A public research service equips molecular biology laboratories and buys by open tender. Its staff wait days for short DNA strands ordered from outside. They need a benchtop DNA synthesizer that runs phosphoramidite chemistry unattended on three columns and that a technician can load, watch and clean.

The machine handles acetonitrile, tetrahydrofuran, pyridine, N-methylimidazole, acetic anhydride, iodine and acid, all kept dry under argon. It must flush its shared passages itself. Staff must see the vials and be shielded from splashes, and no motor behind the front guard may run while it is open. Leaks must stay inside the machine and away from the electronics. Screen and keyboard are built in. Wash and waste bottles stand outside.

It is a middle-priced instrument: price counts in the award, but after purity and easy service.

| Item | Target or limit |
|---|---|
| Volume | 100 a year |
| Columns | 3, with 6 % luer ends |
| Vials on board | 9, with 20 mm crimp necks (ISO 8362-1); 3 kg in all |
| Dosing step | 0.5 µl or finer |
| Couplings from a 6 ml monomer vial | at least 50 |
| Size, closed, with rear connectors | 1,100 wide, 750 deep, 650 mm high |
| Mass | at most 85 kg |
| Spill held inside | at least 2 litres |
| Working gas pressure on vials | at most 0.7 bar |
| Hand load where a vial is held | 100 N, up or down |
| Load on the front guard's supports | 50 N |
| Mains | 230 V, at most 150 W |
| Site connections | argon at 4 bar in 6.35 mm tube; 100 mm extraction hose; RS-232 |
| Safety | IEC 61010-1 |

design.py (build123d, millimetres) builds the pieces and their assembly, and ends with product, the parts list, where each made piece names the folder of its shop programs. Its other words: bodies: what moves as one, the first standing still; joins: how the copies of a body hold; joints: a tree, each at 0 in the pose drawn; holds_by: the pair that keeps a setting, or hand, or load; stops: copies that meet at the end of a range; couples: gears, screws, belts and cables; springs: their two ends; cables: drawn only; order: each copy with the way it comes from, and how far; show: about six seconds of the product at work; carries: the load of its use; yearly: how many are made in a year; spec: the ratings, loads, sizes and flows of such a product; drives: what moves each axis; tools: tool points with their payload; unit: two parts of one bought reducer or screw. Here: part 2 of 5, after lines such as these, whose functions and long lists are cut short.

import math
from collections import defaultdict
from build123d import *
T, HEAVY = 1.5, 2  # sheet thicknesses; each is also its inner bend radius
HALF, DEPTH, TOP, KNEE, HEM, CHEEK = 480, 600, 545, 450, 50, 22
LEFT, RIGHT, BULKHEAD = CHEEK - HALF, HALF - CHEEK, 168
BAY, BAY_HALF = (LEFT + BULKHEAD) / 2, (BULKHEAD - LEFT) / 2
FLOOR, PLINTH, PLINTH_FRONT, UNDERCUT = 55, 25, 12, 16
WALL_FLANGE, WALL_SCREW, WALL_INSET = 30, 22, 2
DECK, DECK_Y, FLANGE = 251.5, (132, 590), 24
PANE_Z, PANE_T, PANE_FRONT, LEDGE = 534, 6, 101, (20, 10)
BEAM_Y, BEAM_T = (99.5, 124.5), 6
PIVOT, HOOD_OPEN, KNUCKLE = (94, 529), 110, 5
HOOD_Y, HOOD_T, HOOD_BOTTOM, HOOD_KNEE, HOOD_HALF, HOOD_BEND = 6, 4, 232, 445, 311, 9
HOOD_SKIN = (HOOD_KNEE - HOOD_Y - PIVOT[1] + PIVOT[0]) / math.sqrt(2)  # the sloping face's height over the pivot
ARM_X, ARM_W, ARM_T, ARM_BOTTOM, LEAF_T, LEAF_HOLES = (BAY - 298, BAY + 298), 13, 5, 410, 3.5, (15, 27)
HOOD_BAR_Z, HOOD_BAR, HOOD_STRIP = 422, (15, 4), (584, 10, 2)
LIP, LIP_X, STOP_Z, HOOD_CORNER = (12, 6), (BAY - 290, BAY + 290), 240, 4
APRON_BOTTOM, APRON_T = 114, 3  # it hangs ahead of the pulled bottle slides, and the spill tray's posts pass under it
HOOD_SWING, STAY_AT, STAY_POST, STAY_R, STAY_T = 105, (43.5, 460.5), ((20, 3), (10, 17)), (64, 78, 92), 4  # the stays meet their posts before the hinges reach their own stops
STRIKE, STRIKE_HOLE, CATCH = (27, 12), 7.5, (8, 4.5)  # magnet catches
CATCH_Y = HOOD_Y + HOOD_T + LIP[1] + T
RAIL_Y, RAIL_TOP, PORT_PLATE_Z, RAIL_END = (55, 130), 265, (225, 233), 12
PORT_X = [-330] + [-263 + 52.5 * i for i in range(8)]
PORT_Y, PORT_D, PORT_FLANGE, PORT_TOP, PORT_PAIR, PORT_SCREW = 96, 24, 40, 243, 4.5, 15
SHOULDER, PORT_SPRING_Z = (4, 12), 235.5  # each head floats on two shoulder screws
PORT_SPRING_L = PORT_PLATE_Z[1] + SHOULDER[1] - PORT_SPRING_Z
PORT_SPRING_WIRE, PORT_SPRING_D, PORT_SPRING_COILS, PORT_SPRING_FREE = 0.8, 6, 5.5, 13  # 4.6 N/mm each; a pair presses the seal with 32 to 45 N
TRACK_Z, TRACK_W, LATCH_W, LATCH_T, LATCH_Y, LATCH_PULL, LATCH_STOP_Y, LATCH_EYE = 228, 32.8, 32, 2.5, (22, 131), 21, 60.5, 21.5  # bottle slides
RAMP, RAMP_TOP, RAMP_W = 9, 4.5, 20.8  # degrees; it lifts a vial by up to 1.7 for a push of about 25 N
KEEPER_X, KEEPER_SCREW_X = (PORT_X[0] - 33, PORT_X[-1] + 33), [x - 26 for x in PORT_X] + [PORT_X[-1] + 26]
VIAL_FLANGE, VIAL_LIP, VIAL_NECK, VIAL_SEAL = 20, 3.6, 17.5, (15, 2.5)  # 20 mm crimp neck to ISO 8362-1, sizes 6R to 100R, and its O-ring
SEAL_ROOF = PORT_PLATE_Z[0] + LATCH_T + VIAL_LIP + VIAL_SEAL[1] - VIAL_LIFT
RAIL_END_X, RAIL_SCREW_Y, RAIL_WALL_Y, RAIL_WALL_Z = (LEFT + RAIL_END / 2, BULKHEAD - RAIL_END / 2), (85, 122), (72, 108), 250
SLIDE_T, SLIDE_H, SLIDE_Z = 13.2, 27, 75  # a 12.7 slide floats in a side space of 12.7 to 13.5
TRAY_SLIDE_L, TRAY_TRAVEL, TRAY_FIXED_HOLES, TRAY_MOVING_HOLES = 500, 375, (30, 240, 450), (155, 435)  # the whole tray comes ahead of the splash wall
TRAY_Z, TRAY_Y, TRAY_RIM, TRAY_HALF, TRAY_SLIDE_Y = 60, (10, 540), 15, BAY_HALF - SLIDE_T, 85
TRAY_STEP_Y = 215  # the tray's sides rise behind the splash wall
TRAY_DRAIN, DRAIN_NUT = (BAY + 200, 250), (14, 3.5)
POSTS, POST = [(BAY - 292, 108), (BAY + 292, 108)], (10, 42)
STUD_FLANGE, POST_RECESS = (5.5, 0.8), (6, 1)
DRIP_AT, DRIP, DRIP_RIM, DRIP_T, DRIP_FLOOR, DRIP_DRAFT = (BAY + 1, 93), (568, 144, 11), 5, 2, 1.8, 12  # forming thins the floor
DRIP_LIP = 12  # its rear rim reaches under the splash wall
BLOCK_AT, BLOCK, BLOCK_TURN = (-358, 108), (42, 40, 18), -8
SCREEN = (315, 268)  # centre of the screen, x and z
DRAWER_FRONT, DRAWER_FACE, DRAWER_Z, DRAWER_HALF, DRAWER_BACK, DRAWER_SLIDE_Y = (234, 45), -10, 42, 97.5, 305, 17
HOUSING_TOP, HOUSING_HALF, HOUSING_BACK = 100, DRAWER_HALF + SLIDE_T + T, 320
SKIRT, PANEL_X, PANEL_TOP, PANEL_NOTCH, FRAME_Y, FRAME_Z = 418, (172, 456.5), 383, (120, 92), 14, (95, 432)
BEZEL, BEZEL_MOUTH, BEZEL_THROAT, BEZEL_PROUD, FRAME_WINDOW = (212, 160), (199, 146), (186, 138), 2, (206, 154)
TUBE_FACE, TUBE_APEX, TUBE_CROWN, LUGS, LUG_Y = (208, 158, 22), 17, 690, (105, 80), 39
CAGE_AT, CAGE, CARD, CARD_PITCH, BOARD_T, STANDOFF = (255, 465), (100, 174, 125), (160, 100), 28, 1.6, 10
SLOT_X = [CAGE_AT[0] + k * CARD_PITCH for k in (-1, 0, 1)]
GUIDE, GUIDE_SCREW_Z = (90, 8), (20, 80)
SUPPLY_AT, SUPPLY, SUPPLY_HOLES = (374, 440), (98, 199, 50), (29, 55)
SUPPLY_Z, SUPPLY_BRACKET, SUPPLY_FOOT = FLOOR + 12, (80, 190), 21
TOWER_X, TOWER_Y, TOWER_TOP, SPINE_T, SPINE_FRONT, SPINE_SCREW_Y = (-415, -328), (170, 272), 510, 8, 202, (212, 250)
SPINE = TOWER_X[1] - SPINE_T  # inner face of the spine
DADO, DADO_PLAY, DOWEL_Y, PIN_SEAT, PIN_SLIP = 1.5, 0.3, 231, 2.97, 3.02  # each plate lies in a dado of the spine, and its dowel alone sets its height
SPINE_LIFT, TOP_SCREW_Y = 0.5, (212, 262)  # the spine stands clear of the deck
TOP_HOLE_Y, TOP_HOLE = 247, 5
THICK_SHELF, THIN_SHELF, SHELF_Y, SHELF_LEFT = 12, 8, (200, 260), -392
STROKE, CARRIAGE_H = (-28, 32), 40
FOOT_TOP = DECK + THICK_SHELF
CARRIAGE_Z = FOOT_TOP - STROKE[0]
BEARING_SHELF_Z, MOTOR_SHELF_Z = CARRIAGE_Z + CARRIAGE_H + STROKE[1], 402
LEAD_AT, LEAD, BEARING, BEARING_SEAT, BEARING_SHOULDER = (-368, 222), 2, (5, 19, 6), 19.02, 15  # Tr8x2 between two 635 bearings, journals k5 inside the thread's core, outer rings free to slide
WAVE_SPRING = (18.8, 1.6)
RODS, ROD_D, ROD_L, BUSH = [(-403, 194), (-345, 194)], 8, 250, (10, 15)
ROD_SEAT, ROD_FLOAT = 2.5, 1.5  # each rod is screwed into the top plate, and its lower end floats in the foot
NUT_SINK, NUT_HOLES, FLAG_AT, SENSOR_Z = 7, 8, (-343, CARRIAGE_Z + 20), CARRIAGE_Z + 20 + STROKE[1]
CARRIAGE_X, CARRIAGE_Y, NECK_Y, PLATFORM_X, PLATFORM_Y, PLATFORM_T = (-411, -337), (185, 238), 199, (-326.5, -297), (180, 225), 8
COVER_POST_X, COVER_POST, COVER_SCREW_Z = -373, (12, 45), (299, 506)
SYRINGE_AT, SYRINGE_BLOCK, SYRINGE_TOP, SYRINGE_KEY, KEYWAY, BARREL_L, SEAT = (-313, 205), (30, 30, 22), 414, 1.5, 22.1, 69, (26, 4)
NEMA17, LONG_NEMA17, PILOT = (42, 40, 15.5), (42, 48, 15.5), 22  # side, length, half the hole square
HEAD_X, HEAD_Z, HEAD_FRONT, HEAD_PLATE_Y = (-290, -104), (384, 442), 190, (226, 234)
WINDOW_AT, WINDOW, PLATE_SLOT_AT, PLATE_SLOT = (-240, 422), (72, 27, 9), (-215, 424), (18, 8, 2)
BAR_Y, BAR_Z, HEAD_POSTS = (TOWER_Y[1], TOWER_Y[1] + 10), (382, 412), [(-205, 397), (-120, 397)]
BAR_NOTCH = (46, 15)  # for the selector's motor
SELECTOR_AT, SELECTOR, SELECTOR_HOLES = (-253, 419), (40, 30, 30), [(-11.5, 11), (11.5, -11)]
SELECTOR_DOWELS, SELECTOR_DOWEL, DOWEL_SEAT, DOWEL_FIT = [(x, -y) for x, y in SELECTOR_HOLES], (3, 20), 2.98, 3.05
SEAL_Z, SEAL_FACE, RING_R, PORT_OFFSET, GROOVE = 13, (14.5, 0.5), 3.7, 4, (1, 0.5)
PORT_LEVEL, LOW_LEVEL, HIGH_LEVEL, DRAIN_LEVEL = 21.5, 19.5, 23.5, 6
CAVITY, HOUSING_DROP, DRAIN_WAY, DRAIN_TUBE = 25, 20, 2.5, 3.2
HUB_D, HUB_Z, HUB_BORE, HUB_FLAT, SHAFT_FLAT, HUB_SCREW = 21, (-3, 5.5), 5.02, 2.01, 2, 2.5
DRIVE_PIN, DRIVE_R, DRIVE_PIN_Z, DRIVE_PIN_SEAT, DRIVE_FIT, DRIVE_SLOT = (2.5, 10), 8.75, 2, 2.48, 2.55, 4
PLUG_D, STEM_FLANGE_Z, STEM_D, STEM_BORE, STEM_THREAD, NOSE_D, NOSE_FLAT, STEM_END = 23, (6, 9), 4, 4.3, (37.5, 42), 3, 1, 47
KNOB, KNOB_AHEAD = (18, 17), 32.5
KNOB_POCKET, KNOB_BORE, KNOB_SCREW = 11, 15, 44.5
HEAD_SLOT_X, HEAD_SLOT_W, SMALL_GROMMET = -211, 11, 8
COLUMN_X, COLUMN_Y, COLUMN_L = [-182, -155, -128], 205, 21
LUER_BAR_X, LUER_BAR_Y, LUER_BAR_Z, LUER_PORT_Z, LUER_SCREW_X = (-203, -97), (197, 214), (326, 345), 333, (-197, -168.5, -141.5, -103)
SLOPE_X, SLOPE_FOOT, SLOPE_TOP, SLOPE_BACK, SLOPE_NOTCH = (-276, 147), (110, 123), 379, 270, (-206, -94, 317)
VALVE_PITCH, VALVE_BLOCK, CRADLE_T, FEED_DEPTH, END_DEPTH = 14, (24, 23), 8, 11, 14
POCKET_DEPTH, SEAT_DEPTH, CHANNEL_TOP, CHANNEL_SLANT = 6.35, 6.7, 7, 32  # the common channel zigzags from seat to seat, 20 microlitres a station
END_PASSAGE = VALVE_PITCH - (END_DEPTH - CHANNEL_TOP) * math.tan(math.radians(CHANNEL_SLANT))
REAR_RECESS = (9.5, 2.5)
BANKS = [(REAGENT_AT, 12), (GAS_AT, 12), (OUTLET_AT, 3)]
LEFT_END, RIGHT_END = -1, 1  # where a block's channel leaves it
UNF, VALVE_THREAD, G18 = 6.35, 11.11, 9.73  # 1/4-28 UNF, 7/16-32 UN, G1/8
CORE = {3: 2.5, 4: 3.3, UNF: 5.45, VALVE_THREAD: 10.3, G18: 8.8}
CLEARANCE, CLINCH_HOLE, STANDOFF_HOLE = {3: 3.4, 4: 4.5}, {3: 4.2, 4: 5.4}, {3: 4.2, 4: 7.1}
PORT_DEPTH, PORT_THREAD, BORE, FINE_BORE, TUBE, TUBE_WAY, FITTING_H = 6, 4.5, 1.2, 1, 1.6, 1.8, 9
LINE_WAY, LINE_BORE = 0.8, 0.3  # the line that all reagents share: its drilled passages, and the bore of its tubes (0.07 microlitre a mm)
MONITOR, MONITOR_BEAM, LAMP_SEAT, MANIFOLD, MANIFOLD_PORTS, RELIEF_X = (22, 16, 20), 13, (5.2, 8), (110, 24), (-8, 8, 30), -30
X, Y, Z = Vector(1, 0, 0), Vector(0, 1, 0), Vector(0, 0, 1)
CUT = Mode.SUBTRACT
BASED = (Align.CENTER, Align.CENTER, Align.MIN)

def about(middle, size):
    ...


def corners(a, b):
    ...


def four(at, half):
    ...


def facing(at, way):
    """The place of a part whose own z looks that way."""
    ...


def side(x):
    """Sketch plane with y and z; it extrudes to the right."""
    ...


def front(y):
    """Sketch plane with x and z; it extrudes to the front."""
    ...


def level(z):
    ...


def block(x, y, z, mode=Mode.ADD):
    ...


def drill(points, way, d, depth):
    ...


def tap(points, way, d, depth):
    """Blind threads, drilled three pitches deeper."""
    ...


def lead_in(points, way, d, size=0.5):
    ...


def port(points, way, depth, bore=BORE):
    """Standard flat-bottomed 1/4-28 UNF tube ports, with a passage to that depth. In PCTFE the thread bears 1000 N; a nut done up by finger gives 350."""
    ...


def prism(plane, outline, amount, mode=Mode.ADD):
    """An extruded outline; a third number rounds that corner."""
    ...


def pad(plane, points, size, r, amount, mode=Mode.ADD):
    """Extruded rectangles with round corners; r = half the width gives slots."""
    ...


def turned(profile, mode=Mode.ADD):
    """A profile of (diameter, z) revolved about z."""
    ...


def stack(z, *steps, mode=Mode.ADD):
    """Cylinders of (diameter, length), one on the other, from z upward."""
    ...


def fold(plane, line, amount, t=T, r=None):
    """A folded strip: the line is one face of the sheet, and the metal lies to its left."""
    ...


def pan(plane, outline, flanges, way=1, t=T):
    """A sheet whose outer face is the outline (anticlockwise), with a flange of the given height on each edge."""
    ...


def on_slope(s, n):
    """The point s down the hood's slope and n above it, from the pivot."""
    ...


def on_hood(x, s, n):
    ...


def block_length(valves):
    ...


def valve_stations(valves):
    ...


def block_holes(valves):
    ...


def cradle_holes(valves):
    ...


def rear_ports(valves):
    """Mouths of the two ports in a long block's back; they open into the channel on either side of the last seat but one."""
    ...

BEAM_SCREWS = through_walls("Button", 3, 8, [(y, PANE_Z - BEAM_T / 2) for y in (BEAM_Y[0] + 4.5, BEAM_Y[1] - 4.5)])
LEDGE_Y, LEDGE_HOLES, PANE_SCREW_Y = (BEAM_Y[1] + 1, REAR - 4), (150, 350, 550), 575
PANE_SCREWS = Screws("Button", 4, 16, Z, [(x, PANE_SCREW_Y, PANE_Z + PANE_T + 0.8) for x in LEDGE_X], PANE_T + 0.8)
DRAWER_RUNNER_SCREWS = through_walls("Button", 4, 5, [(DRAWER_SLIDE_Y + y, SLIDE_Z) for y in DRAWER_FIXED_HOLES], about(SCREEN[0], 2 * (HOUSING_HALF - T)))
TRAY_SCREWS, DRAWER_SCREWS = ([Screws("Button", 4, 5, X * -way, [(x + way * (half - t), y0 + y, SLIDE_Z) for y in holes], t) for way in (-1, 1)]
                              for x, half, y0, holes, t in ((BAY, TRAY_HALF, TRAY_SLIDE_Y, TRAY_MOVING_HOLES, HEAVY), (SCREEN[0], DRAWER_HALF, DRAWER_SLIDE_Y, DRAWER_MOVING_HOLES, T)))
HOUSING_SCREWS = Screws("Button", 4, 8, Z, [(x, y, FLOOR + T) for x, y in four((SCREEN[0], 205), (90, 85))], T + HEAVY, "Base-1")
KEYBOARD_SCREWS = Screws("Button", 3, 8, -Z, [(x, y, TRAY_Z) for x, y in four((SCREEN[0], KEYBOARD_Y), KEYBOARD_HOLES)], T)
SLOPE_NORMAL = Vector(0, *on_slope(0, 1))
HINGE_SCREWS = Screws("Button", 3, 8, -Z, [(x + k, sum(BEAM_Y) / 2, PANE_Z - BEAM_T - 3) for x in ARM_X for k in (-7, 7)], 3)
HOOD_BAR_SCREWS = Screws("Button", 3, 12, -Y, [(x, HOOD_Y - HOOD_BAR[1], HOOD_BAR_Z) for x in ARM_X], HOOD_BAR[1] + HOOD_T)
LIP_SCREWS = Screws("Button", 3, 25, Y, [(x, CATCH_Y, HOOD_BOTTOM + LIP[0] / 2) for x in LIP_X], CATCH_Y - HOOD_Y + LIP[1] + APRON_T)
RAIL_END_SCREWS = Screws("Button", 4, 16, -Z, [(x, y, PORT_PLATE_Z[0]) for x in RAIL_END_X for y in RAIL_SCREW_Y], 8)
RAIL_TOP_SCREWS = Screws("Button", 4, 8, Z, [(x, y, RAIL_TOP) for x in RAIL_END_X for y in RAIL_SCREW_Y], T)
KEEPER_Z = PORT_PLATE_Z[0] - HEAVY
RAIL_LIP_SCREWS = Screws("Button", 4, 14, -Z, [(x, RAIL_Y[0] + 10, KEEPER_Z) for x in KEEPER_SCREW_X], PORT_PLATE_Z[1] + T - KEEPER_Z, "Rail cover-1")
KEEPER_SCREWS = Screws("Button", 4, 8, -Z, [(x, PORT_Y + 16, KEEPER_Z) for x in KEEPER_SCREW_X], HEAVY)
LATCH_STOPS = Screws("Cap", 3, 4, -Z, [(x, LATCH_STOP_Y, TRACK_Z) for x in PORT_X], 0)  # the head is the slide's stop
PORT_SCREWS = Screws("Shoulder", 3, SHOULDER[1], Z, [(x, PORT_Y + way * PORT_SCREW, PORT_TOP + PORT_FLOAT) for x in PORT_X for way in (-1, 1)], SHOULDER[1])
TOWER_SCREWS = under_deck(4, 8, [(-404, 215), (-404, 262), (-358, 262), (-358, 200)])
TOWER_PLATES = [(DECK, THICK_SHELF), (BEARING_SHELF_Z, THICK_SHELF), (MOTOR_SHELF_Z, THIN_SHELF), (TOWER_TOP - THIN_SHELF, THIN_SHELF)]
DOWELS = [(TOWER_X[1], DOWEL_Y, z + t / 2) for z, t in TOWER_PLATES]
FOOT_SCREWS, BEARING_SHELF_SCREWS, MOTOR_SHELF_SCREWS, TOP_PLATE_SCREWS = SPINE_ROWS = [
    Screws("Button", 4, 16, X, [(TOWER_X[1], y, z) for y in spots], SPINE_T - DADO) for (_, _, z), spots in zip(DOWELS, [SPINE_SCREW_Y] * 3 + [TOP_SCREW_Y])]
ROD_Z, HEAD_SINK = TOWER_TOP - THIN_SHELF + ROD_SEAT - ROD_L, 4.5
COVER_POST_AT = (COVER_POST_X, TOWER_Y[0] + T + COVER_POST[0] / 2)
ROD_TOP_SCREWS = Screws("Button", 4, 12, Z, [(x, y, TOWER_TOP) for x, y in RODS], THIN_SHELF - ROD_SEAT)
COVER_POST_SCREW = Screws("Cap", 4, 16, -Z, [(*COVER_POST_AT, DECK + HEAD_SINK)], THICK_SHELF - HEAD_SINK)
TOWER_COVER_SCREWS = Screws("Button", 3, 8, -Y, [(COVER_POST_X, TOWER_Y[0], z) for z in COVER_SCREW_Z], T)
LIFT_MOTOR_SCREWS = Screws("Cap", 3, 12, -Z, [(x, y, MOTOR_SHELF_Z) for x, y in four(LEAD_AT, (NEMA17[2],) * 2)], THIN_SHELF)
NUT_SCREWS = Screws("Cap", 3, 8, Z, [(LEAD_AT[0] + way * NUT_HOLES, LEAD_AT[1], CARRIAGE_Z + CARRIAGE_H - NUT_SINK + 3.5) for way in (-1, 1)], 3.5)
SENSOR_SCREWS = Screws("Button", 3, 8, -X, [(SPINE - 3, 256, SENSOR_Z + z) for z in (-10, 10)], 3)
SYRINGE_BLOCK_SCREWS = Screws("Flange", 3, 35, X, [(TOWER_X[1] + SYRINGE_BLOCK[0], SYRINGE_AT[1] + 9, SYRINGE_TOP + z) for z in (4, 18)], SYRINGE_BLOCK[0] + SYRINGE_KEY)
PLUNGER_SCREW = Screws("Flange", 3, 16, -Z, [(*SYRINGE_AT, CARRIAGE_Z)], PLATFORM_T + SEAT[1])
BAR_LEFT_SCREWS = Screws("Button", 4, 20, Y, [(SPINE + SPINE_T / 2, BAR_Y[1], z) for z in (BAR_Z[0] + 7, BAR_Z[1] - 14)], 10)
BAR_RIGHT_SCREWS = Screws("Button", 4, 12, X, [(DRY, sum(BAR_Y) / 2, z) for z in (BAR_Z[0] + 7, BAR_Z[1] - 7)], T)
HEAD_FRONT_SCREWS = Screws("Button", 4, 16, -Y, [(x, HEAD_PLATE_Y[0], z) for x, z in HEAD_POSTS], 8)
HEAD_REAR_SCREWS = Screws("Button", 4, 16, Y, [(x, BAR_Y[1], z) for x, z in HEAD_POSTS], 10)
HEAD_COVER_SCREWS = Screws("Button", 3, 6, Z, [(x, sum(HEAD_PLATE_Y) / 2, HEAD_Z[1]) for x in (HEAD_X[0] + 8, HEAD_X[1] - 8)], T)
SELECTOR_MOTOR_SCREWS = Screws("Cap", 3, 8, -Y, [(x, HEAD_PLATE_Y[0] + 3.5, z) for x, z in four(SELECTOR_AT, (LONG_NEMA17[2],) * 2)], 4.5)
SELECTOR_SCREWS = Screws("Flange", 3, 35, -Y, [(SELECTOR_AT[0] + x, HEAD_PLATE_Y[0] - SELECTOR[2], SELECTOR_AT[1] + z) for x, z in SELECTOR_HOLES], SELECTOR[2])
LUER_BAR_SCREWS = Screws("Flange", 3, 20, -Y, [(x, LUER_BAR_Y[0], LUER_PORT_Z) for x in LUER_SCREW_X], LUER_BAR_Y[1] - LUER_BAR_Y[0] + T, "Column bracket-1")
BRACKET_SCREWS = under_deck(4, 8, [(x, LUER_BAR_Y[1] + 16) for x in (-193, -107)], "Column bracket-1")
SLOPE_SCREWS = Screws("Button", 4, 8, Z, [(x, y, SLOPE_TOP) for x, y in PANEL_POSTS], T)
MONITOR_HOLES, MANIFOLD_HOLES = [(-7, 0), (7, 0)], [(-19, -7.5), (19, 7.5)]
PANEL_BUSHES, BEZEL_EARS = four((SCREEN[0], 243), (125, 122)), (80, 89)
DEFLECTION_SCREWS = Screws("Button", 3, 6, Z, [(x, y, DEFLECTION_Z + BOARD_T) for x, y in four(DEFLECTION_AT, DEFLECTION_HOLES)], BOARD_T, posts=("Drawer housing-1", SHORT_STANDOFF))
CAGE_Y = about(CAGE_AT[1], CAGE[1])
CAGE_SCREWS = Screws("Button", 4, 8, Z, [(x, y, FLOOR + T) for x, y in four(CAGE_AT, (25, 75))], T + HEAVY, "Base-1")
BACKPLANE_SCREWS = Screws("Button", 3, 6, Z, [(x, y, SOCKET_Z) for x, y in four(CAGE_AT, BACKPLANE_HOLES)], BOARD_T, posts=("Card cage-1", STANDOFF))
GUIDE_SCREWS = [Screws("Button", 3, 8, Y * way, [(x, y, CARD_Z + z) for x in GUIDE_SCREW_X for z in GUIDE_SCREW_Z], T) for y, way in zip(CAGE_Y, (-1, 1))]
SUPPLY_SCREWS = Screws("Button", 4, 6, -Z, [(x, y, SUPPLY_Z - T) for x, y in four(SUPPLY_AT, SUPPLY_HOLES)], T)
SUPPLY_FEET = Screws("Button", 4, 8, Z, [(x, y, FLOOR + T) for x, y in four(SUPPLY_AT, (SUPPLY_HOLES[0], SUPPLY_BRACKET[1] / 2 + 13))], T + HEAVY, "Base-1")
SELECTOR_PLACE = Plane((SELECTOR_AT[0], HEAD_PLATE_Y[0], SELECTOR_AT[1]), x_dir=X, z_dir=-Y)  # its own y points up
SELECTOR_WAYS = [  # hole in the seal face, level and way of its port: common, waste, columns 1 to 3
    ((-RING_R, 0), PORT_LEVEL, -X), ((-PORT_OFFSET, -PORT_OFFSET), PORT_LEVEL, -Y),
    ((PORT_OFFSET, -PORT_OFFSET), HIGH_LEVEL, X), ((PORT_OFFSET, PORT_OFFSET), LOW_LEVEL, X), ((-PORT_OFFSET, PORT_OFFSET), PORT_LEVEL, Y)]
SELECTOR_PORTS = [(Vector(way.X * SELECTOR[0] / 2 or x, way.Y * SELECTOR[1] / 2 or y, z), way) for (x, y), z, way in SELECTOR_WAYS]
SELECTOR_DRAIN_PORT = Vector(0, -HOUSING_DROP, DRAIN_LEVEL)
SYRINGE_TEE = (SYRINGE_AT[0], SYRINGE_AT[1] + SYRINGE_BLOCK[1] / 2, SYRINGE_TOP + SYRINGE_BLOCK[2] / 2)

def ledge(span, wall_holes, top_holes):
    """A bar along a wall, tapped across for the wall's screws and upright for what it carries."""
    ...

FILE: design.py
def make_screen_panel():
    with BuildPart() as panel:
        pan(front(0), corners(PANEL_X, (HEM, PANEL_TOP)), [0, FRAME_Y, FRAME_Y, FRAME_Y], -1)
        for x, way in zip(PANEL_X, (1, -1)):  # the side flanges stop above the base
            block((x, x + way * 2 * T), (0, FRAME_Y), (HEM, FLOOR + 4), CUT)
        pad(front(0), [SCREEN], (BEZEL[0] + 0.8, BEZEL[1] + 0.8), 1, -T, CUT)
        pad(front(0), [(SCREEN[0], HEM)], (2 * PANEL_NOTCH[0], 2 * (PANEL_NOTCH[1] - HEM)), 2, -T, CUT)
    return panel.part


def crown(apex, mode):
    """The ball that the picture tube's face is part of; the tube looks to -y."""
    with Locations(Pos(0, apex + TUBE_CROWN, 0)):
        Sphere(TUBE_CROWN, mode=mode)


def make_bezel():
    with BuildPart() as bezel:
        pad(front(FRAME_Y), [(0, 0)], BEZEL, 1.5, FRAME_Y + BEZEL_PROUD)
        pad(front(FRAME_Y), [(0, 0)], (FRAME_WINDOW[0] - 2, FRAME_WINDOW[1] - 2), 16, -16)
        pad(front(FRAME_Y), four((0, 0), (BEZEL_EARS[0], BEZEL_EARS[1] - 4)), (14, 22), 7, 3)
        drill([(x, FRAME_Y, z) for x, z in four((0, 0), BEZEL_EARS)], -Y, 3.6, 3)
        for y, size, r in ((-BEZEL_PROUD, BEZEL_MOUTH, 4), (30, BEZEL_THROAT, 16)):
            with BuildSketch(front(y)):
                RectangleRounded(*size, r)
        loft(mode=CUT)
        crown(TUBE_APEX - 1.5, CUT)
    return bezel.part


# ---------------------------------------------------------------- glazing and hood
def make_top_pane():
    with BuildPart() as pane:
        prism(level(PANE_Z), [(x, y, 2) for x, y in corners((LEFT + 1, BULKHEAD - 1), (PANE_FRONT, DEPTH - 1))], PANE_T)
        drill(PANE_SCREWS.points, -Z, 6, PANE_SCREWS.grip)
    return pane.part


def make_ledge():
    """Carries the top pane"""
    return ledge(LEDGE_Y, LEDGE_HOLES, [PANE_SCREW_Y])


def make_hinge_beam():
    with BuildPart() as beam:
        block((LEFT, BULKHEAD), BEAM_Y, (PANE_Z - BEAM_T, PANE_Z))
        HINGE_SCREWS.tap(BEAM_T)
        for row in BEAM_SCREWS:
            row.tap()
    return beam.part


def make_hood_pane():
    top = on_hood(0, 1.5, HOOD_SKIN)
    with BuildPart() as pane:
        fold(side(BAY - HOOD_HALF), [(top.Y, top.Z), (HOOD_Y, HOOD_KNEE), (HOOD_Y, HOOD_BOTTOM)], 2 * HOOD_HALF, HOOD_T, HOOD_BEND)
        fillet(pane.edges().filter_by(Axis.Y).group_by(Axis.Z)[0], HOOD_CORNER)
        for x, way in zip(ARM_X, (-1, 1)):  # corners notched for the hinges
            pad(Plane(on_hood(x + way * 6, 0, HOOD_SKIN), x_dir=X, z_dir=SLOPE_NORMAL), [(0, 0)], (38, 15), 3, -HOOD_T, CUT)
        drill([(p.X, HOOD_Y, p.Z) for p in HOOD_BAR_SCREWS.points + LIP_SCREWS.points], Y, 4, HOOD_T)
    return pane.part


def make_hood_arm():
    """Bonded behind the pane's edge; its origin is on the pivot."""
    n, y = HOOD_SKIN - HOOD_T, HOOD_Y + HOOD_T - PIVOT[0]
    with BuildPart() as arm:
        fold(side(-ARM_W / 2), [on_slope(8, n), (y, y + n * math.sqrt(2)), (y, ARM_BOTTOM - PIVOT[1])], ARM_W, ARM_T)
        drill([(0, *on_slope(s, n)) for s in LEAF_HOLES], -SLOPE_NORMAL, 3, ARM_T)
        drill([(0, y, HOOD_BAR_Z - PIVOT[1])], Y, 3, ARM_T)
    return arm.part


def make_hood_bar():
    with BuildPart() as bar:
        block(about(0, 2 * HOOD_HALF - 8), (-HOOD_BAR[1], 0), about(0, HOOD_BAR[0]))
        drill([(x - BAY, 0, 0) for x in ARM_X], -Y, CLEARANCE[3], HOOD_BAR[1])
    return bar.part


def make_hood_strip():
    """Rubber bumper on the hood's bar."""
    with BuildPart() as strip:
        pad(level(0), [(0, 0)], HOOD_STRIP, 1, HOOD_STRIP[2])
    return strip.part


def make_hood_lip():
    """Stiffens the pane's lower edge."""
    with BuildPart() as lip:
        pad(level(0), [(0, 0)], (2 * HOOD_HALF, LIP[0]), HOOD_CORNER, LIP[1])
        drill([(x - BAY, 0, 0) for x in LIP_X], Z, 4.5, LIP[1])
    return lip.part


def make_hood_apron():
    """Shields the vials below the pane."""
    height = HOOD_BOTTOM + LIP[0] - APRON_BOTTOM
    with BuildPart() as apron:
        pad(level(0), [(0, 0)], (2 * HOOD_HALF, height), HOOD_CORNER, APRON_T)
        drill([(x - BAY, (height - LIP[0]) / 2, 0) for x in LIP_X], Z, 4, APRON_T)
    return apron.part


def make_hood_stay():
    """Welded under the arm. As the hood opens, it runs past a post on the wall until its tooth meets the post."""
    (inner, outer, tip), under = STAY_R, HOOD_SKIN - HOOD_T - ARM_T
    y, z = STAY_AT[0] - PIVOT[0], STAY_AT[1] - PIVOT[1]
    face = math.degrees(math.atan2(z, y) + math.asin(STAY_POST[1][0] / 2 / math.hypot(y, z))) + HOOD_SWING
    root = math.degrees(math.asin(-under / outer)) - 135
    turns = [root + (face - root) * k / 12 for k in range(13)]
    polar = [(outer, a) for a in turns] + [(tip, face), (tip, face + 4), (inner, face + 4)] + [(inner, a) for a in turns[:1:-1]]
    with BuildPart() as stay:
        prism(side(-STAY_T / 2), [on_slope(45, under)] + [(r * math.cos(math.radians(a)), r * math.sin(math.radians(a))) for r, a in polar], STAY_T)
    return stay.part


def make_stay_post():
    """Its wide foot spreads the stay's push over the wall."""
    with BuildPart() as post:
        stack(0, *STAY_POST)
        tap([(0, 0, 0)], Z, 4, 9.5)
    return post.part


def make_strike_plate():
    """Lies under the lip's screw, and meets a magnet."""
    with BuildPart() as plate:
        pad(level(0), [(0, 0)], STRIKE, HOOD_CORNER, T)
        drill([(STRIKE_HOLE, 0, 0)], Z, CLEARANCE[3], T)
    return plate.part


def make_hood_stop():
    length = RAIL_Y[0] - CATCH_Y - CATCH[1]
    with BuildPart() as stop:
        turned([(0, -8), (3, -8), (4, -7.5), (4, -1.5), (3, -1.5), (3, 0), (8.4, 0), (9, 0.3), (9, length - 0.3), (8.4, length), (0, length)])
        tap([(0, 0, length)], -Z, 3, 8)
    return stop.part


# ---------------------------------------------------------------- bottle rail
def make_port_plate():
    with BuildPart() as plate:
        block((LEFT, BULKHEAD), RAIL_Y, PORT_PLATE_Z)
        for x in PORT_X:  # a track for each slide
            block(about(x, TRACK_W), RAIL_Y, (PORT_PLATE_Z[0], TRACK_Z), CUT)
        drill([(x, PORT_Y, TRACK_Z) for x in PORT_X], Z, PORT_D + 0.2, 8)
        for row in (LATCH_STOPS, PORT_SCREWS, KEEPER_SCREWS):
            row.tap(8)
        RAIL_END_SCREWS.clear()
        RAIL_LIP_SCREWS.clear()
    return plate.part


def make_port_head():
    """Springs press it on the vial's flange. Its O-ring sits in a half dovetail; one port is for the dip tube, one for argon"""
    top, roof, seat = PORT_TOP - TRACK_Z, SEAL_ROOF - TRACK_Z, PORT_PLATE_Z[1] - TRACK_Z
    ring, mouth, step = VIAL_SEAL[0] + 2 * VIAL_SEAL[1], VIAL_FLANGE + 0.6, roof - 0.8 * VIAL_SEAL[1]
    guides = [(0, way * PORT_SCREW, top) for way in (-1, 1)]
    with BuildPart() as head:
        turned([(0, roof), (ring + 0.2, roof), (ring - 0.8, step), (mouth, step), (mouth, 0.5), (mouth + 1, 0), (PORT_D - 0.8, 0), (PORT_D, 0.4), (PORT_D, seat),
                (PORT_FLANGE, seat), (PORT_FLANGE, top - 0.3), (PORT_FLANGE - 0.6, top), (0, top)])
        port([(way * PORT_PAIR, 0, top) for way in (-1, 1)], -Z, top, TUBE_WAY)
        drill(guides, -Z, SHOULDER[0] + 0.3, top)
        drill(guides, -Z, PORT_SPRING_D + 0.2, PORT_TOP - PORT_SPRING_Z)
    return head.part


def make_port_spring():
    return sleeve(PORT_SPRING_D - 2 * PORT_SPRING_WIRE, 0, (PORT_SPRING_D, PORT_SPRING_L))


def slide_blank():
    half, (nose, back) = LATCH_W / 2, (y - PORT_Y for y in LATCH_Y)
    with BuildPart() as slide:
        prism(level(0), [(5 - half, nose, 2), (half - 5, nose, 2), (half, nose + 6, 2), (half, back, 2), (-half, back, 2), (-half, nose + 6, 2)], LATCH_T)
        drill([(0, nose + 17, 0)], Z, 21, LATCH_T)
        drill([(0, LATCH_PULL, 0)], Z, LATCH_EYE, LATCH_T)  # keyhole and stop slot
        pad(level(0), [(0, LATCH_PULL / 2)], (VIAL_NECK + 0.4, VIAL_NECK + 0.4 + LATCH_PULL), VIAL_NECK, LATCH_T, CUT)
        pad(level(0), [(0, LATCH_STOP_Y - PORT_Y + LATCH_PULL / 2)], (6.2, 5.5 + LATCH_PULL), 3.1, LATCH_T, CUT)
    return slide.part


def make_bottle_slide():
    """Pulled out by its ring, it lets a vial's flange through. Pushed in, its ramp lifts the flange on to the seal, and the flat behind carries it.
    On the way out the seal opens and vents the vial before the eye frees it."""
    foot = LATCH_T - (LATCH_PULL - RAMP_TOP) * math.tan(math.radians(RAMP))
    with BuildPart() as slide:
        add(slide_blank())
        prism(side(-RAMP_W / 2), [(RAMP_TOP, LATCH_T), (LATCH_PULL, foot), (LATCH_PULL, LATCH_T)], RAMP_W, CUT)
    return slide.part

def make_slide_keeper():
    """Closes the tracks from below; the slides run on its PTFE coat"""
    with BuildPart() as keeper:
        prism(level(KEEPER_Z), [(x, y, 3) for x, y in corners(KEEPER_X, RAIL_Y)], HEAVY)
        drill([(x, PORT_Y, KEEPER_Z) for x in PORT_X], Z, 26, HEAVY)
        drill([(x, LATCH_STOP_Y, KEEPER_Z) for x in PORT_X], Z, 6.5, HEAVY)  # a stop screw comes out here, and then its slide
        RAIL_LIP_SCREWS.clear()
        KEEPER_SCREWS.clear()
    return keeper.part


def make_rail_end():
    """Joins plate, cover and wall"""
    y, z = (RAIL_Y[0] + T, RAIL_Y[1]), (PORT_PLATE_Z[1], RAIL_TOP - T)
    with BuildPart() as end:
        prism(side(-RAIL_END / 2), [(y[0], z[0]), (y[1], z[0]), (y[1], z[1]), (y[0] + 2, z[1]), (y[0], z[1] - 2)], RAIL_END)
        drill([(-RAIL_END / 2, at, RAIL_WALL_Z) for at in RAIL_WALL_Y], X, 4, RAIL_END)
        tap([(0, at, z[0]) for at in RAIL_SCREW_Y], Z, 4, 9.5)
        tap([(0, at, z[1]) for at in RAIL_SCREW_Y], -Z, 4, 8)
        tap([(0, y[0], STOP_Z)], Y, 4, 8)
    return end.part


def make_rail_cover():
    y, z = RAIL_Y[0], PORT_PLATE_Z[1]
    with BuildPart() as cover:
        fold(side(LEFT + 0.5), [(RAIL_Y[1], RAIL_TOP), (y, RAIL_TOP), (y, z), (y + 17, z)], 2 * BAY_HALF - 1)
        for x in RAIL_END_X:
            block(about(x, RAIL_END + 4), (y, y + 17), (z, z + 2 * T), CUT)
        drill([(x, y, STOP_Z) for x in RAIL_END_X], Y, CLEARANCE[4], T)
        RAIL_TOP_SCREWS.clear()
        RAIL_LIP_SCREWS.press_holes()
    return cover.part


# ---------------------------------------------------------------- trays and drawer
def make_spill_tray():
    """Stainless, bare inside; with its sides welded on tight it holds three litres. Pulled out, it is drained by a plug and wiped, or taken off its slides."""
    (near, far), rim, half = TRAY_Y, TRAY_Z + TRAY_RIM, TRAY_HALF - HEAVY
    with BuildPart() as tray:
        fold(side(BAY - half), [(near, rim), (near, TRAY_Z), (far, TRAY_Z), (far, rim)], 2 * half, HEAVY)
        drill([(*TRAY_DRAIN, TRAY_Z)], Z, 10, HEAVY)
    return tray.part


def make_tray_side():
    (near, far), rim, top = TRAY_Y, TRAY_Z + TRAY_RIM, TRAY_Z + SLIDE_H
    with BuildPart() as part:
        prism(side(-HEAVY / 2), [(near, TRAY_Z, 2 * HEAVY), (far, TRAY_Z, 2 * HEAVY), (far, top, 2), (TRAY_STEP_Y, top, 2), (TRAY_STEP_Y, rim, 2), (near, rim)], HEAVY)
        drill([(-HEAVY / 2, TRAY_SLIDE_Y + y, SLIDE_Z) for y in TRAY_MOVING_HOLES], X, CLEARANCE[4], HEAVY)
    return part.part


def spacer(d, length, ends):
    with BuildPart() as post:
        Cylinder(d / 2, length, align=BASED)
        chamfer(post.edges().filter_by(GeomType.CIRCLE), 0.5)
        for z, way in [(0, Z), (length, -Z)][:ends]:
            tap([(0, 0, z)], way, 4, 9.5)
    return post.part


def make_tray_post():
    with BuildPart() as post:
        add(spacer(*POST, 1))
        stack(0, POST_RECESS, mode=CUT)
    return post.part


def drip_well(floor, inset):
    length, width, height = DRIP
    with BuildPart() as well:
        for z in (floor, height):
            shrink = inset + (height - z) * math.tan(math.radians(DRIP_DRAFT))
            with BuildSketch(level(z)):
                RectangleRounded(length - 2 * shrink, width - 2 * shrink, 14 - shrink)
        loft(ruled=True)
        fillet(well.edges().group_by(Axis.Z)[0], 2 * DRIP_T - floor)
    return well.part


def make_drip_tray():
    with BuildPart() as tray:
        pad(level(DRIP[2]), [(0, DRIP_LIP / 2)], (DRIP[0], DRIP[1] + DRIP_LIP), 0, -DRIP_T)
        add(drip_well(0, DRIP_RIM))
        add(drip_well(DRIP_FLOOR, DRIP_RIM + DRIP_T), mode=CUT)
    return tray.part


def make_loose_block():
    with BuildPart() as part:
        pad(level(0), [(0, 0)], BLOCK, 1, BLOCK[2])
        drill([(0, 0, 0)], Z, 9, BLOCK[2])
    return part.part


def make_drawer_housing():
    """Holds the drawer's slides and carries the deflection board"""
    left, right = about(SCREEN[0], 2 * HOUSING_HALF)
    with BuildPart() as housing:
        fold(front(HOUSING_BACK), [(right - WALL_FLANGE, FLOOR), (right, FLOOR), (right, HOUSING_TOP), (left, HOUSING_TOP), (left, FLOOR), (left + WALL_FLANGE, FLOOR)], HOUSING_BACK - DRAWER_SLIDE_Y)
        for row in (*DRAWER_RUNNER_SCREWS, HOUSING_SCREWS):
            row.clear()
        drill([(p.X, p.Y, HOUSING_TOP) for p in HOUSING_SCREWS.points], -Z, 12, T)  # ways for the driver
        DEFLECTION_SCREWS.press_holes()
    return housing.part


def make_drawer_tray():
    with BuildPart() as tray:
        pan(level(TRAY_Z), corners(about(SCREEN[0], 2 * DRAWER_HALF), (DRAWER_FACE + T, DRAWER_BACK)), [23, 25, 0, 25])
        for row in (*DRAWER_SCREWS, KEYBOARD_SCREWS):
            row.clear()
    return tray.part


def make_drawer_front():
    with BuildPart() as face:
        pan(front(DRAWER_FACE), corners(about(SCREEN[0], DRAWER_FRONT[0]), (DRAWER_Z, DRAWER_Z + DRAWER_FRONT[1])), [12] * 4, -1)
    return face.part


# ---------------------------------------------------------------- syringe pump
def tower_plate(z, thickness):
    x, y = TOWER_X[0] + T, TOWER_Y[0] + T
    prism(level(z), [(x, y, 2), (SPINE + DADO, y), (SPINE + DADO, TOWER_Y[1]), (x, TOWER_Y[1])], thickness)


def spine_joint(row):
    """Threads and dowel hole in the edge that lies in the spine."""
    row.tap()
    drill([(SPINE + DADO, DOWEL_Y, row.points[0].Z)], -X, PIN_SEAT, 11)


def bearing_seat(z, way, depth):
    drill([(*LEAD_AT, z)], way, BEARING_SHOULDER, THICK_SHELF)
    drill([(*LEAD_AT, z)], way, BEARING_SEAT, depth)
    lead_in([(*LEAD_AT, z)], way, BEARING_SEAT)


def rod_seats(z, way, depth):
    seats = [(x, y, z) for x, y in RODS]
    drill(seats, way, ROD_D, depth)
    lead_in(seats, way, ROD_D)


def make_tower_foot():
    with BuildPart() as foot:
        tower_plate(DECK, THICK_SHELF)
        bearing_seat(FOOT_TOP, -Z, BEARING[2])
        rod_seats(FOOT_TOP, -Z, FOOT_TOP - ROD_Z + ROD_FLOAT)
        drill([(x, y, DECK) for x, y in RODS], Z, 3, THICK_SHELF)  # vents
        COVER_POST_SCREW.sink(HEAD_SINK)
        TOWER_SCREWS.tap(THICK_SHELF)
        spine_joint(FOOT_SCREWS)
    return foot.part


def make_tower_top():
    with BuildPart() as top:
        tower_plate(TOWER_TOP, -THIN_SHELF)
        rod_seats(TOWER_TOP - THIN_SHELF, Z, ROD_SEAT)
        ROD_TOP_SCREWS.clear()
        drill([(x, TOP_HOLE_Y, TOWER_TOP) for x, _ in RODS], -Z, TOP_HOLE, THIN_SHELF)  # nothing is fitted here
        spine_joint(TOP_PLATE_SCREWS)
        TOWER_COVER_SCREWS.tap()
    return top.part


def dados():
    """Lower and upper wall of each dado."""
    return [about(z + t / 2, t + DADO_PLAY) for z, t in TOWER_PLATES]


def make_tower_spine():
    with BuildPart() as spine:
        block((SPINE, TOWER_X[1]), (SPINE_FRONT, TOWER_Y[1]), (DECK + SPINE_LIFT, TOWER_TOP))
        block((TOWER_X[1] - SYRINGE_KEY, TOWER_X[1]), TOWER_Y, about(SYRINGE_TOP + SYRINGE_BLOCK[2] / 2, KEYWAY), CUT)  # takes the syringe's thrust
        for z in dados():
            block((SPINE, SPINE + DADO), TOWER_Y, z, CUT)
        for row in SPINE_ROWS:
            row.clear()
        drill(DOWELS, -X, PIN_SLIP, SPINE_T)
        for row in (SENSOR_SCREWS, SYRINGE_BLOCK_SCREWS):
            row.tap(SPINE_T)
        BAR_LEFT_SCREWS.tap()
    return spine.part


def make_bearing_shelf():
    with BuildPart() as shelf:
        block((SHELF_LEFT, SPINE + DADO), SHELF_Y, (BEARING_SHELF_Z, BEARING_SHELF_Z + THICK_SHELF))
        bearing_seat(BEARING_SHELF_Z, Z, BEARING[2] + WAVE_SPRING[1])
        spine_joint(BEARING_SHELF_SCREWS)
    return shelf.part


def make_motor_shelf():
    top = MOTOR_SHELF_Z + THIN_SHELF
    with BuildPart() as shelf:
        block((SHELF_LEFT, SPINE + DADO), SHELF_Y, (MOTOR_SHELF_Z, top))
        drill([(*LEAD_AT, top)], -Z, PILOT + 0.1, THIN_SHELF)  # NEMA 17 face
        lead_in([(*LEAD_AT, top)], -Z, PILOT + 0.1)
        LIFT_MOTOR_SCREWS.clear()
        spine_joint(MOTOR_SHELF_SCREWS)
    return shelf.part


def make_cover_post():
    with BuildPart() as post:
        block(about(COVER_POST_AT[0], COVER_POST[0]), about(COVER_POST_AT[1], COVER_POST[0]), (FOOT_TOP, FOOT_TOP + COVER_POST[1]))
        COVER_POST_SCREW.tap()
        TOWER_COVER_SCREWS.tap(COVER_POST[0])
    return post.part


def make_carriage():
    """Rides on the rods; its platform reaches out through the tower's slot."""
    (x0, x1), (y0, y1), (p0, p1), top = CARRIAGE_X, CARRIAGE_Y, PLATFORM_X, CARRIAGE_Z + CARRIAGE_H
    with BuildPart() as carriage:
        prism(level(CARRIAGE_Z), [(x0, y0), (p0, y0, 3.5), (p0, PLATFORM_Y[0]), (p1, PLATFORM_Y[0]), (p1, PLATFORM_Y[1]), (p0, PLATFORM_Y[1]),
                                  (p0, NECK_Y, 3.5), (x1, NECK_Y, 3.5), (x1, y1), (x0, y1)], PLATFORM_T)
        block(CARRIAGE_X, CARRIAGE_Y, (CARRIAGE_Z, top))
        drill([(x, y, top) for x, y in RODS], -Z, BUSH[0], CARRIAGE_H)
        for z, way in ((top, -Z), (CARRIAGE_Z, Z)):
            lead_in([(x, y, z) for x, y in RODS], way, BUSH[0])
        drill([(*LEAD_AT, top)], -Z, 10.5, CARRIAGE_H)
        drill([(*LEAD_AT, top)], -Z, 23, NUT_SINK)
        NUT_SCREWS.tap()
        drill(PLUNGER_SCREW.points, Z, 4.2, PLATFORM_T)  # the plunger finds its own centre before the screw is tightened
        drill([(FLAG_AT[0], y1, FLAG_AT[1])], -Y, PIN_SEAT, 10)
    return carriage.part


def make_tower_cover():
    (x0, x1), (y0, y1) = TOWER_X, TOWER_Y
    with BuildPart() as cover:
        fold(level(DECK), [(x0, y1), (x0, y0), (x1, y0), (x1, y0 + 13)], TOWER_TOP - DECK)
        TOWER_COVER_SCREWS.clear()
    return cover.part


def make_syringe_block():
    """A tee over the syringe's mouth: the reagent line comes in behind and goes on to the selector above."""
    top = SYRINGE_TOP + SYRINGE_BLOCK[2]
    with BuildPart() as part:
        block((TOWER_X[1] - SYRINGE_KEY, TOWER_X[1] + SYRINGE_BLOCK[0]), about(SYRINGE_AT[1], SYRINGE_BLOCK[1]), (SYRINGE_TOP, top))
        for z, way in ((top, -Z), (SYRINGE_TOP, Z)):
            port([(*SYRINGE_AT, z)], way, SYRINGE_BLOCK[2] / 2, LINE_WAY)
        port([SYRINGE_TEE], -Y, SYRINGE_BLOCK[1] / 2, LINE_WAY)
        tap([(SYRINGE_AT[0], SYRINGE_AT[1] - SYRINGE_BLOCK[1] / 2, top - SYRINGE_BLOCK[2] / 2)], Y, 3, 6)  # nothing is fitted here
        SYRINGE_BLOCK_SCREWS.clear()
    return part.part


def make_plunger_seat():
    with BuildPart() as seat:
        turned([(3.4, 0), (SEAT[0], 0), (SEAT[0], SEAT[1] - 1), (SEAT[0] - 2, SEAT[1]), (3.4, SEAT[1])])
    return seat.part


# ---------------------------------------------------------------- column head
def make_cross_bar():
    with BuildPart() as bar:
        block((SPINE - 4, BULKHEAD), BAR_Y, BAR_Z)
        block(about(SELECTOR_AT[0], BAR_NOTCH[0]), BAR_Y, (BAR_Z[1] - BAR_NOTCH[1], BAR_Z[1]), CUT)
        BAR_LEFT_SCREWS.clear()
        HEAD_REAR_SCREWS.clear()
        BAR_RIGHT_SCREWS.tap()
    return bar.part


def make_head_post():
    return spacer(12, BAR_Y[0] - HEAD_PLATE_Y[1], 2)


def make_head_plate():
    """Valve in front, motor behind"""
    centre = [(SELECTOR_AT[0], HEAD_PLATE_Y[1], SELECTOR_AT[1])]
    with BuildPart() as plate:
        block((HEAD_X[0] + 2, HEAD_X[1] - 2), HEAD_PLATE_Y, (HEAD_Z[0] + 2, HEAD_Z[1] - T))
        drill(centre, -Y, PILOT + 0.1, 8)  # NEMA 17 face
        lead_in(centre, -Y, PILOT + 0.1)
        pad(front(HEAD_PLATE_Y[1]), [PLATE_SLOT_AT], PLATE_SLOT, PLATE_SLOT[2], 8, CUT)
        SELECTOR_MOTOR_SCREWS.sink(3.5)
        SELECTOR_SCREWS.tap(8)
        drill([SELECTOR_PLACE.from_local_coords(p) for p in SELECTOR_DOWELS], Y, DOWEL_FIT, 8)
        HEAD_FRONT_SCREWS.clear()
        HEAD_COVER_SCREWS.tap()
    return plate.part


def make_head_cover():
    depth, tube_y = HEAD_PLATE_Y[1] + 2 - HEAD_FRONT, HEAD_PLATE_Y[0] - PORT_LEVEL
    with BuildPart() as cover:
        pan(front(HEAD_FRONT), corners(HEAD_X, HEAD_Z), [0, depth, depth, 0], -1)
        pad(front(HEAD_FRONT), [WINDOW_AT], WINDOW, WINDOW[2], -T, CUT)
        slots = [(x, tube_y + depth / 2) for x in (SELECTOR_AT[0] - PORT_OFFSET, HEAD_SLOT_X)]  # open to the rear: it slides on past the top nut and its tube
        pad(level(HEAD_Z[1]), slots, (HEAD_SLOT_W, depth + HEAD_SLOT_W), HEAD_SLOT_W / 2, -T, CUT)
        HEAD_COVER_SCREWS.clear()
    return cover.part


def make_selector_housing():
    """Holds the body off the head plate, and leads what may weep from the seal to a drain tube"""
    with BuildPart() as housing:
        block(about(0, SELECTOR[0]), (-HOUSING_DROP, SELECTOR[1] / 2), (0, SEAL_Z))
        stack(0, (CAVITY, SEAL_Z), mode=CUT)
        lead_in([(0, 0, SEAL_Z)], -Z, CAVITY)
        drill([(x, y, 0) for x, y in SELECTOR_HOLES], Z, CLEARANCE[3], SEAL_Z)
        drill([(x, y, 0) for x, y in SELECTOR_DOWELS], Z, DOWEL_SEAT, SEAL_Z)
        port([SELECTOR_DRAIN_PORT], Y, HOUSING_DROP - CAVITY / 2 + 1, DRAIN_WAY)
    return housing.part


def make_selector_body():
    """One common port and four to choose from open in its back, which is lapped flat to 0.6 micron. The tube nuts press along that face, 6.5 and more behind it."""
    with BuildPart() as body:
        block(about(0, SELECTOR[0]), about(0, SELECTOR[1]), (SEAL_Z, SELECTOR[2]))
        stack(SEAL_Z, (STEM_BORE, SELECTOR[2] - SEAL_Z), mode=CUT)
        drill([(x, y, SEAL_Z) for x, y in SELECTOR_HOLES], Z, CLEARANCE[3], SELECTOR[2] - SEAL_Z)
        drill([(x, y, SEAL_Z) for x, y in SELECTOR_DOWELS], Z, DOWEL_FIT, 5)
        for (hole, z, _), (mouth, way) in zip(SELECTOR_WAYS, SELECTOR_PORTS):
            drill([(*hole, SEAL_Z)], Z, LINE_WAY, z - SEAL_Z + 0.5)
            port([mouth], -way, (mouth - Vector(*hole, z)).length, LINE_WAY)
    return body.part


def plug_blank():
    (face, rise), back = SEAL_FACE, STEM_FLANGE_Z[1]
    with BuildPart() as plug:
        turned([(STEM_BORE, back), (PLUG_D, back), (PLUG_D, SEAL_Z - rise), (face, SEAL_Z - rise), (face, SEAL_Z), (STEM_BORE, SEAL_Z)])
    return plug.part


def make_selector_plug():
    """A PTFE disc with a lapped face. Its ring groove meets the common port, and a spur from the ring the chosen one"""
    (width, depth), back, spur = GROOVE, STEM_FLANGE_Z[1], PORT_OFFSET * math.sqrt(2) - RING_R
    with BuildPart() as plug:
        add(plug_blank())
        turned(corners(about(2 * RING_R, 2 * width), (SEAL_Z - depth, SEAL_Z)), CUT)
        pad(level(SEAL_Z).rotated((0, 0, 225)), [(RING_R + spur / 2, 0)], (spur + width, width), width / 2, -depth, CUT)
        drill([(x, 0, back) for x in (-DRIVE_R, DRIVE_R)], Z, DRIVE_FIT, SEAL_Z - back)
        block(about(0, width), about(0, PLUG_D), (back, back + depth), CUT)  # a weep at the stem runs off here, and not toward the knob
    return plug.part


def make_plug_stem():
    """The disc springs draw its flange against the plug. Two pins in the flange turn the plug, and slide in the drive hub"""
    (back, face), shoulder = STEM_FLANGE_Z, STEM_THREAD[1]
    with BuildPart() as stem:
        turned([(0, back), (PLUG_D - 0.6, back), (PLUG_D, back + 0.3), (PLUG_D, face), (STEM_D, face), (STEM_D, shoulder - 0.3), (STEM_D - 0.6, shoulder),
                (NOSE_D - 0.03, shoulder), (NOSE_D - 0.03, STEM_END - 0.3), (NOSE_D - 0.63, STEM_END), (0, STEM_END)])
        drill([(x, 0, back) for x in (-DRIVE_R, DRIVE_R)], Z, DRIVE_PIN_SEAT, face - back)
        block(about(0, NOSE_D), (NOSE_FLAT, NOSE_D), about(KNOB_SCREW, 3), CUT)  # the knob's screw catches in this notch
    return stem.part


def make_drive_hub():
    """Its D-bore takes the motor's torque, and a tightened set screw takes up the play. The pins bear 6 to 29 N in its slots, with 0.3 degree of lost motion each way"""
    back, face = HUB_Z
    with BuildPart() as hub:
        turned([(0, back), (HUB_D - 1, back), (HUB_D, back + 0.5), (HUB_D, face - 0.5), (HUB_D - 1, face), (0, face)])
        with BuildSketch(level(back)):
            Circle(HUB_BORE / 2)
            with Locations((0, HUB_FLAT)):
                Rectangle(HUB_BORE, HUB_BORE, align=(Align.CENTER, Align.MIN), mode=CUT)
        extrude(amount=face - back, mode=CUT)
        pad(level(face), [(x, 0) for x in (-HUB_D / 2, HUB_D / 2)], (2 * DRIVE_SLOT, DRIVE_FIT), 1, -DRIVE_SLOT, CUT)
        drill([(0, 0, HUB_SCREW)], Y, 3, HUB_D / 2)
    return hub.part


def make_selector_knob():
    """It covers the disc springs and their nut."""
    (d, length), pocket = KNOB, STEM_THREAD[1] - KNOB_AHEAD
    with BuildPart() as knob:
        turned([(0, KNOB_BORE), (NOSE_D, KNOB_BORE), (NOSE_D, pocket), (KNOB_POCKET, pocket), (KNOB_POCKET, 0), (d - 1, 0), (d, 0.5), (d, length - 1), (d - 2, length), (0, length)])
        pad(level(length), [(d / 2, 0)], (d + 6, 2), 1, -1, CUT)  # pointer, open on one side only
        drill([(0, 0, KNOB_SCREW - KNOB_AHEAD)], Y, 3, d)
    return knob.part


def make_luer_bar():
    """Takes the columns' lower ends."""
    with BuildPart() as bar:
        block(LUER_BAR_X, LUER_BAR_Y, LUER_BAR_Z)
        port([(x, COLUMN_Y, LUER_BAR_Z[1]) for x in COLUMN_X], -Z, LUER_BAR_Z[1] - LUER_PORT_Z + 0.8)
        port([(x, LUER_BAR_Y[0], LUER_PORT_Z) for x in COLUMN_X], Y, COLUMN_Y - LUER_BAR_Y[0], 1)
        LUER_BAR_SCREWS.clear()
    return bar.part


def make_column_bracket():
    y = LUER_BAR_Y[1]
    with BuildPart() as bracket:
        fold(side(LUER_BAR_X[0]), [(y, LUER_BAR_Z[1]), (y, DECK), (y + 26, DECK)], LUER_BAR_X[1] - LUER_BAR_X[0])
        pad(front(y), [(COLUMN_X[1], DECK + 22)], (70, 16), 8, -T, CUT)  # way for the outlet tubes
        LUER_BAR_SCREWS.press_holes()
        BRACKET_SCREWS.press_holes()
    return bracket.part


def make_panel_post():
    return spacer(10, SLOPE_TOP - T - DECK, 2)


def make_sloping_panel():
    foot = RAIL_TOP + T
    with BuildPart() as panel:
        fold(side(SLOPE_X[0]), [(SLOPE_BACK, SLOPE_TOP), (SLOPE_FOOT[1] + SLOPE_TOP - foot, SLOPE_TOP), (SLOPE_FOOT[1], foot), (SLOPE_FOOT[0], foot)], SLOPE_X[1] - SLOPE_X[0])
        edge = Plane((sum(SLOPE_NOTCH[:2]) / 2, SLOPE_FOOT[1] + SLOPE_NOTCH[2] - foot, SLOPE_NOTCH[2]), x_dir=X, z_dir=SLOPE_NORMAL)
        pad(edge.offset(5), [(0, 80)], (SLOPE_NOTCH[1] - SLOPE_NOTCH[0], 160), 1, -40, CUT)  # the window is open toward the head
        SLOPE_SCREWS.clear()
    return panel.part


# ---------------------------------------------------------------- valve blocks and gas parts
def channel_legs(valves, end):
    """Start, way and length of each slanting hole. They are drilled through the valve pockets, and meet between them or at the end port's passage."""
    slant, xs = math.radians(CHANNEL_SLANT), valve_stations(valves)
    legs = []
    for x in xs:
        for way in (-1, 1):
            last = x == xs[-(way > 0)]
            if not last or way == end:
                drop = END_DEPTH - CHANNEL_TOP if last else VALVE_PITCH / 2 / math.tan(slant)
                legs.append((Vector(x, 0, -CHANNEL_TOP), Vector(way * math.sin(slant), 0, -math.cos(slant)), drop / math.cos(slant) + 0.4))
    return legs

def valve_blank(valves, end, rear):
    (width, height), half = VALVE_BLOCK, block_length(valves) / 2
    xs, floor = valve_stations(valves), -POCKET_DEPTH
    with BuildPart() as part:
        block((-half, half), about(0, width), (-height, 0))
        pockets = [(x, 0, 0) for x in xs]
        for d, depth in ((9.525, POCKET_DEPTH), (CORE[VALVE_THREAD], 5), (VALVE_THREAD, 3.6)):  # pocket of a 7/16-32 UN manifold valve
            drill(pockets, -Z, d, depth)
        pad(level(floor), [(x, -1.25) for x in xs], (3.2, 5.7), 1.6, POCKET_DEPTH - SEAT_DEPTH, CUT)  # slot for the valve's seal
        drill([(x, 3.05, floor) for x in xs], -Z, 1, 3.3)  # locating pin
        drill([(x, -2.5, 0) for x in xs], -Z, BORE, FEED_DEPTH + 0.8)
        port([(x, -width / 2, -FEED_DEPTH) for x in xs], Y, width / 2 - 2.5, FINE_BORE)
        port([(end * half, 0, -END_DEPTH)], X * -end, END_PASSAGE, LINE_WAY)
        for mouth in rear:
            drill([mouth], Y, *REAR_RECESS)
            port([mouth], -Y, mouth.Y, LINE_WAY)
        drill([(x, y, 0) for x, y in block_holes(valves)], -Z, CLEARANCE[3], height)
    return part.part


def valve_block(valves, end, rear=()):
    """One piece with no gasket: the common channel rises to each valve's seat, so wash and argon sweep all of it."""
    with BuildPart() as part:
        add(valve_blank(valves, end, rear))
        for start, way, length in channel_legs(valves, end):
            drill([start - way], way, FINE_BORE, length + 1)
            with Locations(facing(start + way * length, way)):
                Cone(FINE_BORE / 2, 0, 0.3 * FINE_BORE, align=BASED, mode=CUT)
    return part.part


def cradle(valves):
    with BuildPart() as part:
        Box(block_length(valves) + 28, 25, CRADLE_T, align=BASED)
        drill([(x, y, 0) for x, y in block_holes(valves)], Z, 3, CRADLE_T)
        drill([(x, y, 0) for x, y in cradle_holes(valves)], Z, 4, CRADLE_T)
    return part.part


def make_valve_block():
    """Pressure switch and relief valve sit right on the swept channel, each behind a stub of 1.6 microlitres."""
    return valve_block(BANKS[0][1], LEFT_END, rear_ports(BANKS[0][1]))


def make_outlet_block():
    return valve_block(BANKS[2][1], RIGHT_END)


def make_valve_cradle():
    return cradle(BANKS[0][1])


def make_outlet_cradle():
    return cradle(BANKS[2][1])


def make_monitor_cell():
    """The waste tube runs between a blue lamp and a photodiode; a stop narrower than the tube keeps stray light out."""
    with BuildPart() as cell:
        Box(*MONITOR, align=BASED)
        for way in (-1, 1):
            for d, depth in (LAMP_SEAT, (BORE, MONITOR[0] / 2)):
                drill([(way * MONITOR[0] / 2, 0, MONITOR_BEAM)], X * -way, d, depth)
        drill([(0, -MONITOR[1] / 2, MONITOR_BEAM)], Y, TUBE_WAY, MONITOR[1])
        tap([(x, y, 0) for x, y in MONITOR_HOLES], Z, 3, 6)
    return cell.part


def make_gas_manifold():
    length, size = MANIFOLD
    with BuildPart() as manifold:
        Box(length, size, size, align=BASED)
        drill([(-length / 2, 0, size / 2)], X, 8, length)
        for way in (-1, 1):  # G1/8 ports
            tap([(way * length / 2, 0, size / 2)], X * -way, G18, 7)
        drill([(RELIEF_X, 0, size)], -Z, 4.5, size / 2)
        tap([(RELIEF_X, 0, size)], -Z, G18, 5.5)
        port([(x, 0, size) for x in MANIFOLD_PORTS], -Z, size / 2, TUBE_WAY)
        tap([(x, y, 0) for x, y in MANIFOLD_HOLES], Z, 4, 8)
    return manifold.part


# ---------------------------------------------------------------- card cage and boards
def make_supply_bracket():
    """Lifts the mains supply off the floor; it comes out upward with it."""
    near, far = about(SUPPLY_AT[1], SUPPLY_BRACKET[1])
    with BuildPart() as bracket:
        fold(side(SUPPLY_AT[0] - SUPPLY_BRACKET[0] / 2), [(near - SUPPLY_FOOT, FLOOR), (near, FLOOR), (near, SUPPLY_Z - T), (far, SUPPLY_Z - T), (far, FLOOR), (far + SUPPLY_FOOT, FLOOR)], SUPPLY_BRACKET[0])
        for row in (SUPPLY_SCREWS, SUPPLY_FEET):
            row.clear()
    return bracket.part


def make_card_cage():
    with BuildPart() as cage:
        fold(side(CAGE_AT[0] - CAGE[0] / 2), [(CAGE_Y[0], FLOOR + CAGE[2]), (CAGE_Y[0], FLOOR), (CAGE_Y[1], FLOOR), (CAGE_Y[1], FLOOR + CAGE[2])], CAGE[0])
        for row in (CAGE_SCREWS, *GUIDE_SCREWS):
            row.clear()
        BACKPLANE_SCREWS.press_holes()
    return cage.part


def make_card_guide():
    half = GUIDE[1] / 2
    with BuildPart() as guide:
        Box(*GUIDE, CARD[1], align=BASED)
        for x in SLOT_X:
            block(about(x - CAGE_AT[0], 2), (half - 3, half), (0, CARD[1]), CUT)
        drill([(x, -half, z) for x in about(0, CARD_PITCH) for z in GUIDE_SCREW_Z], Y, 3, GUIDE[1])
        tap([(x, 0, CARD[1]) for x in about(0, CARD_PITCH)], -Z, 3, 8)
    return guide.part


def make_card_retainer():
    with BuildPart() as retainer:
        pad(level(0), [(0, 1)], (GUIDE[0], 12), 2, T)
        drill([(x, 0, 0) for x in about(0, CARD_PITCH)], Z, CLEARANCE[3], T)
    return retainer.part
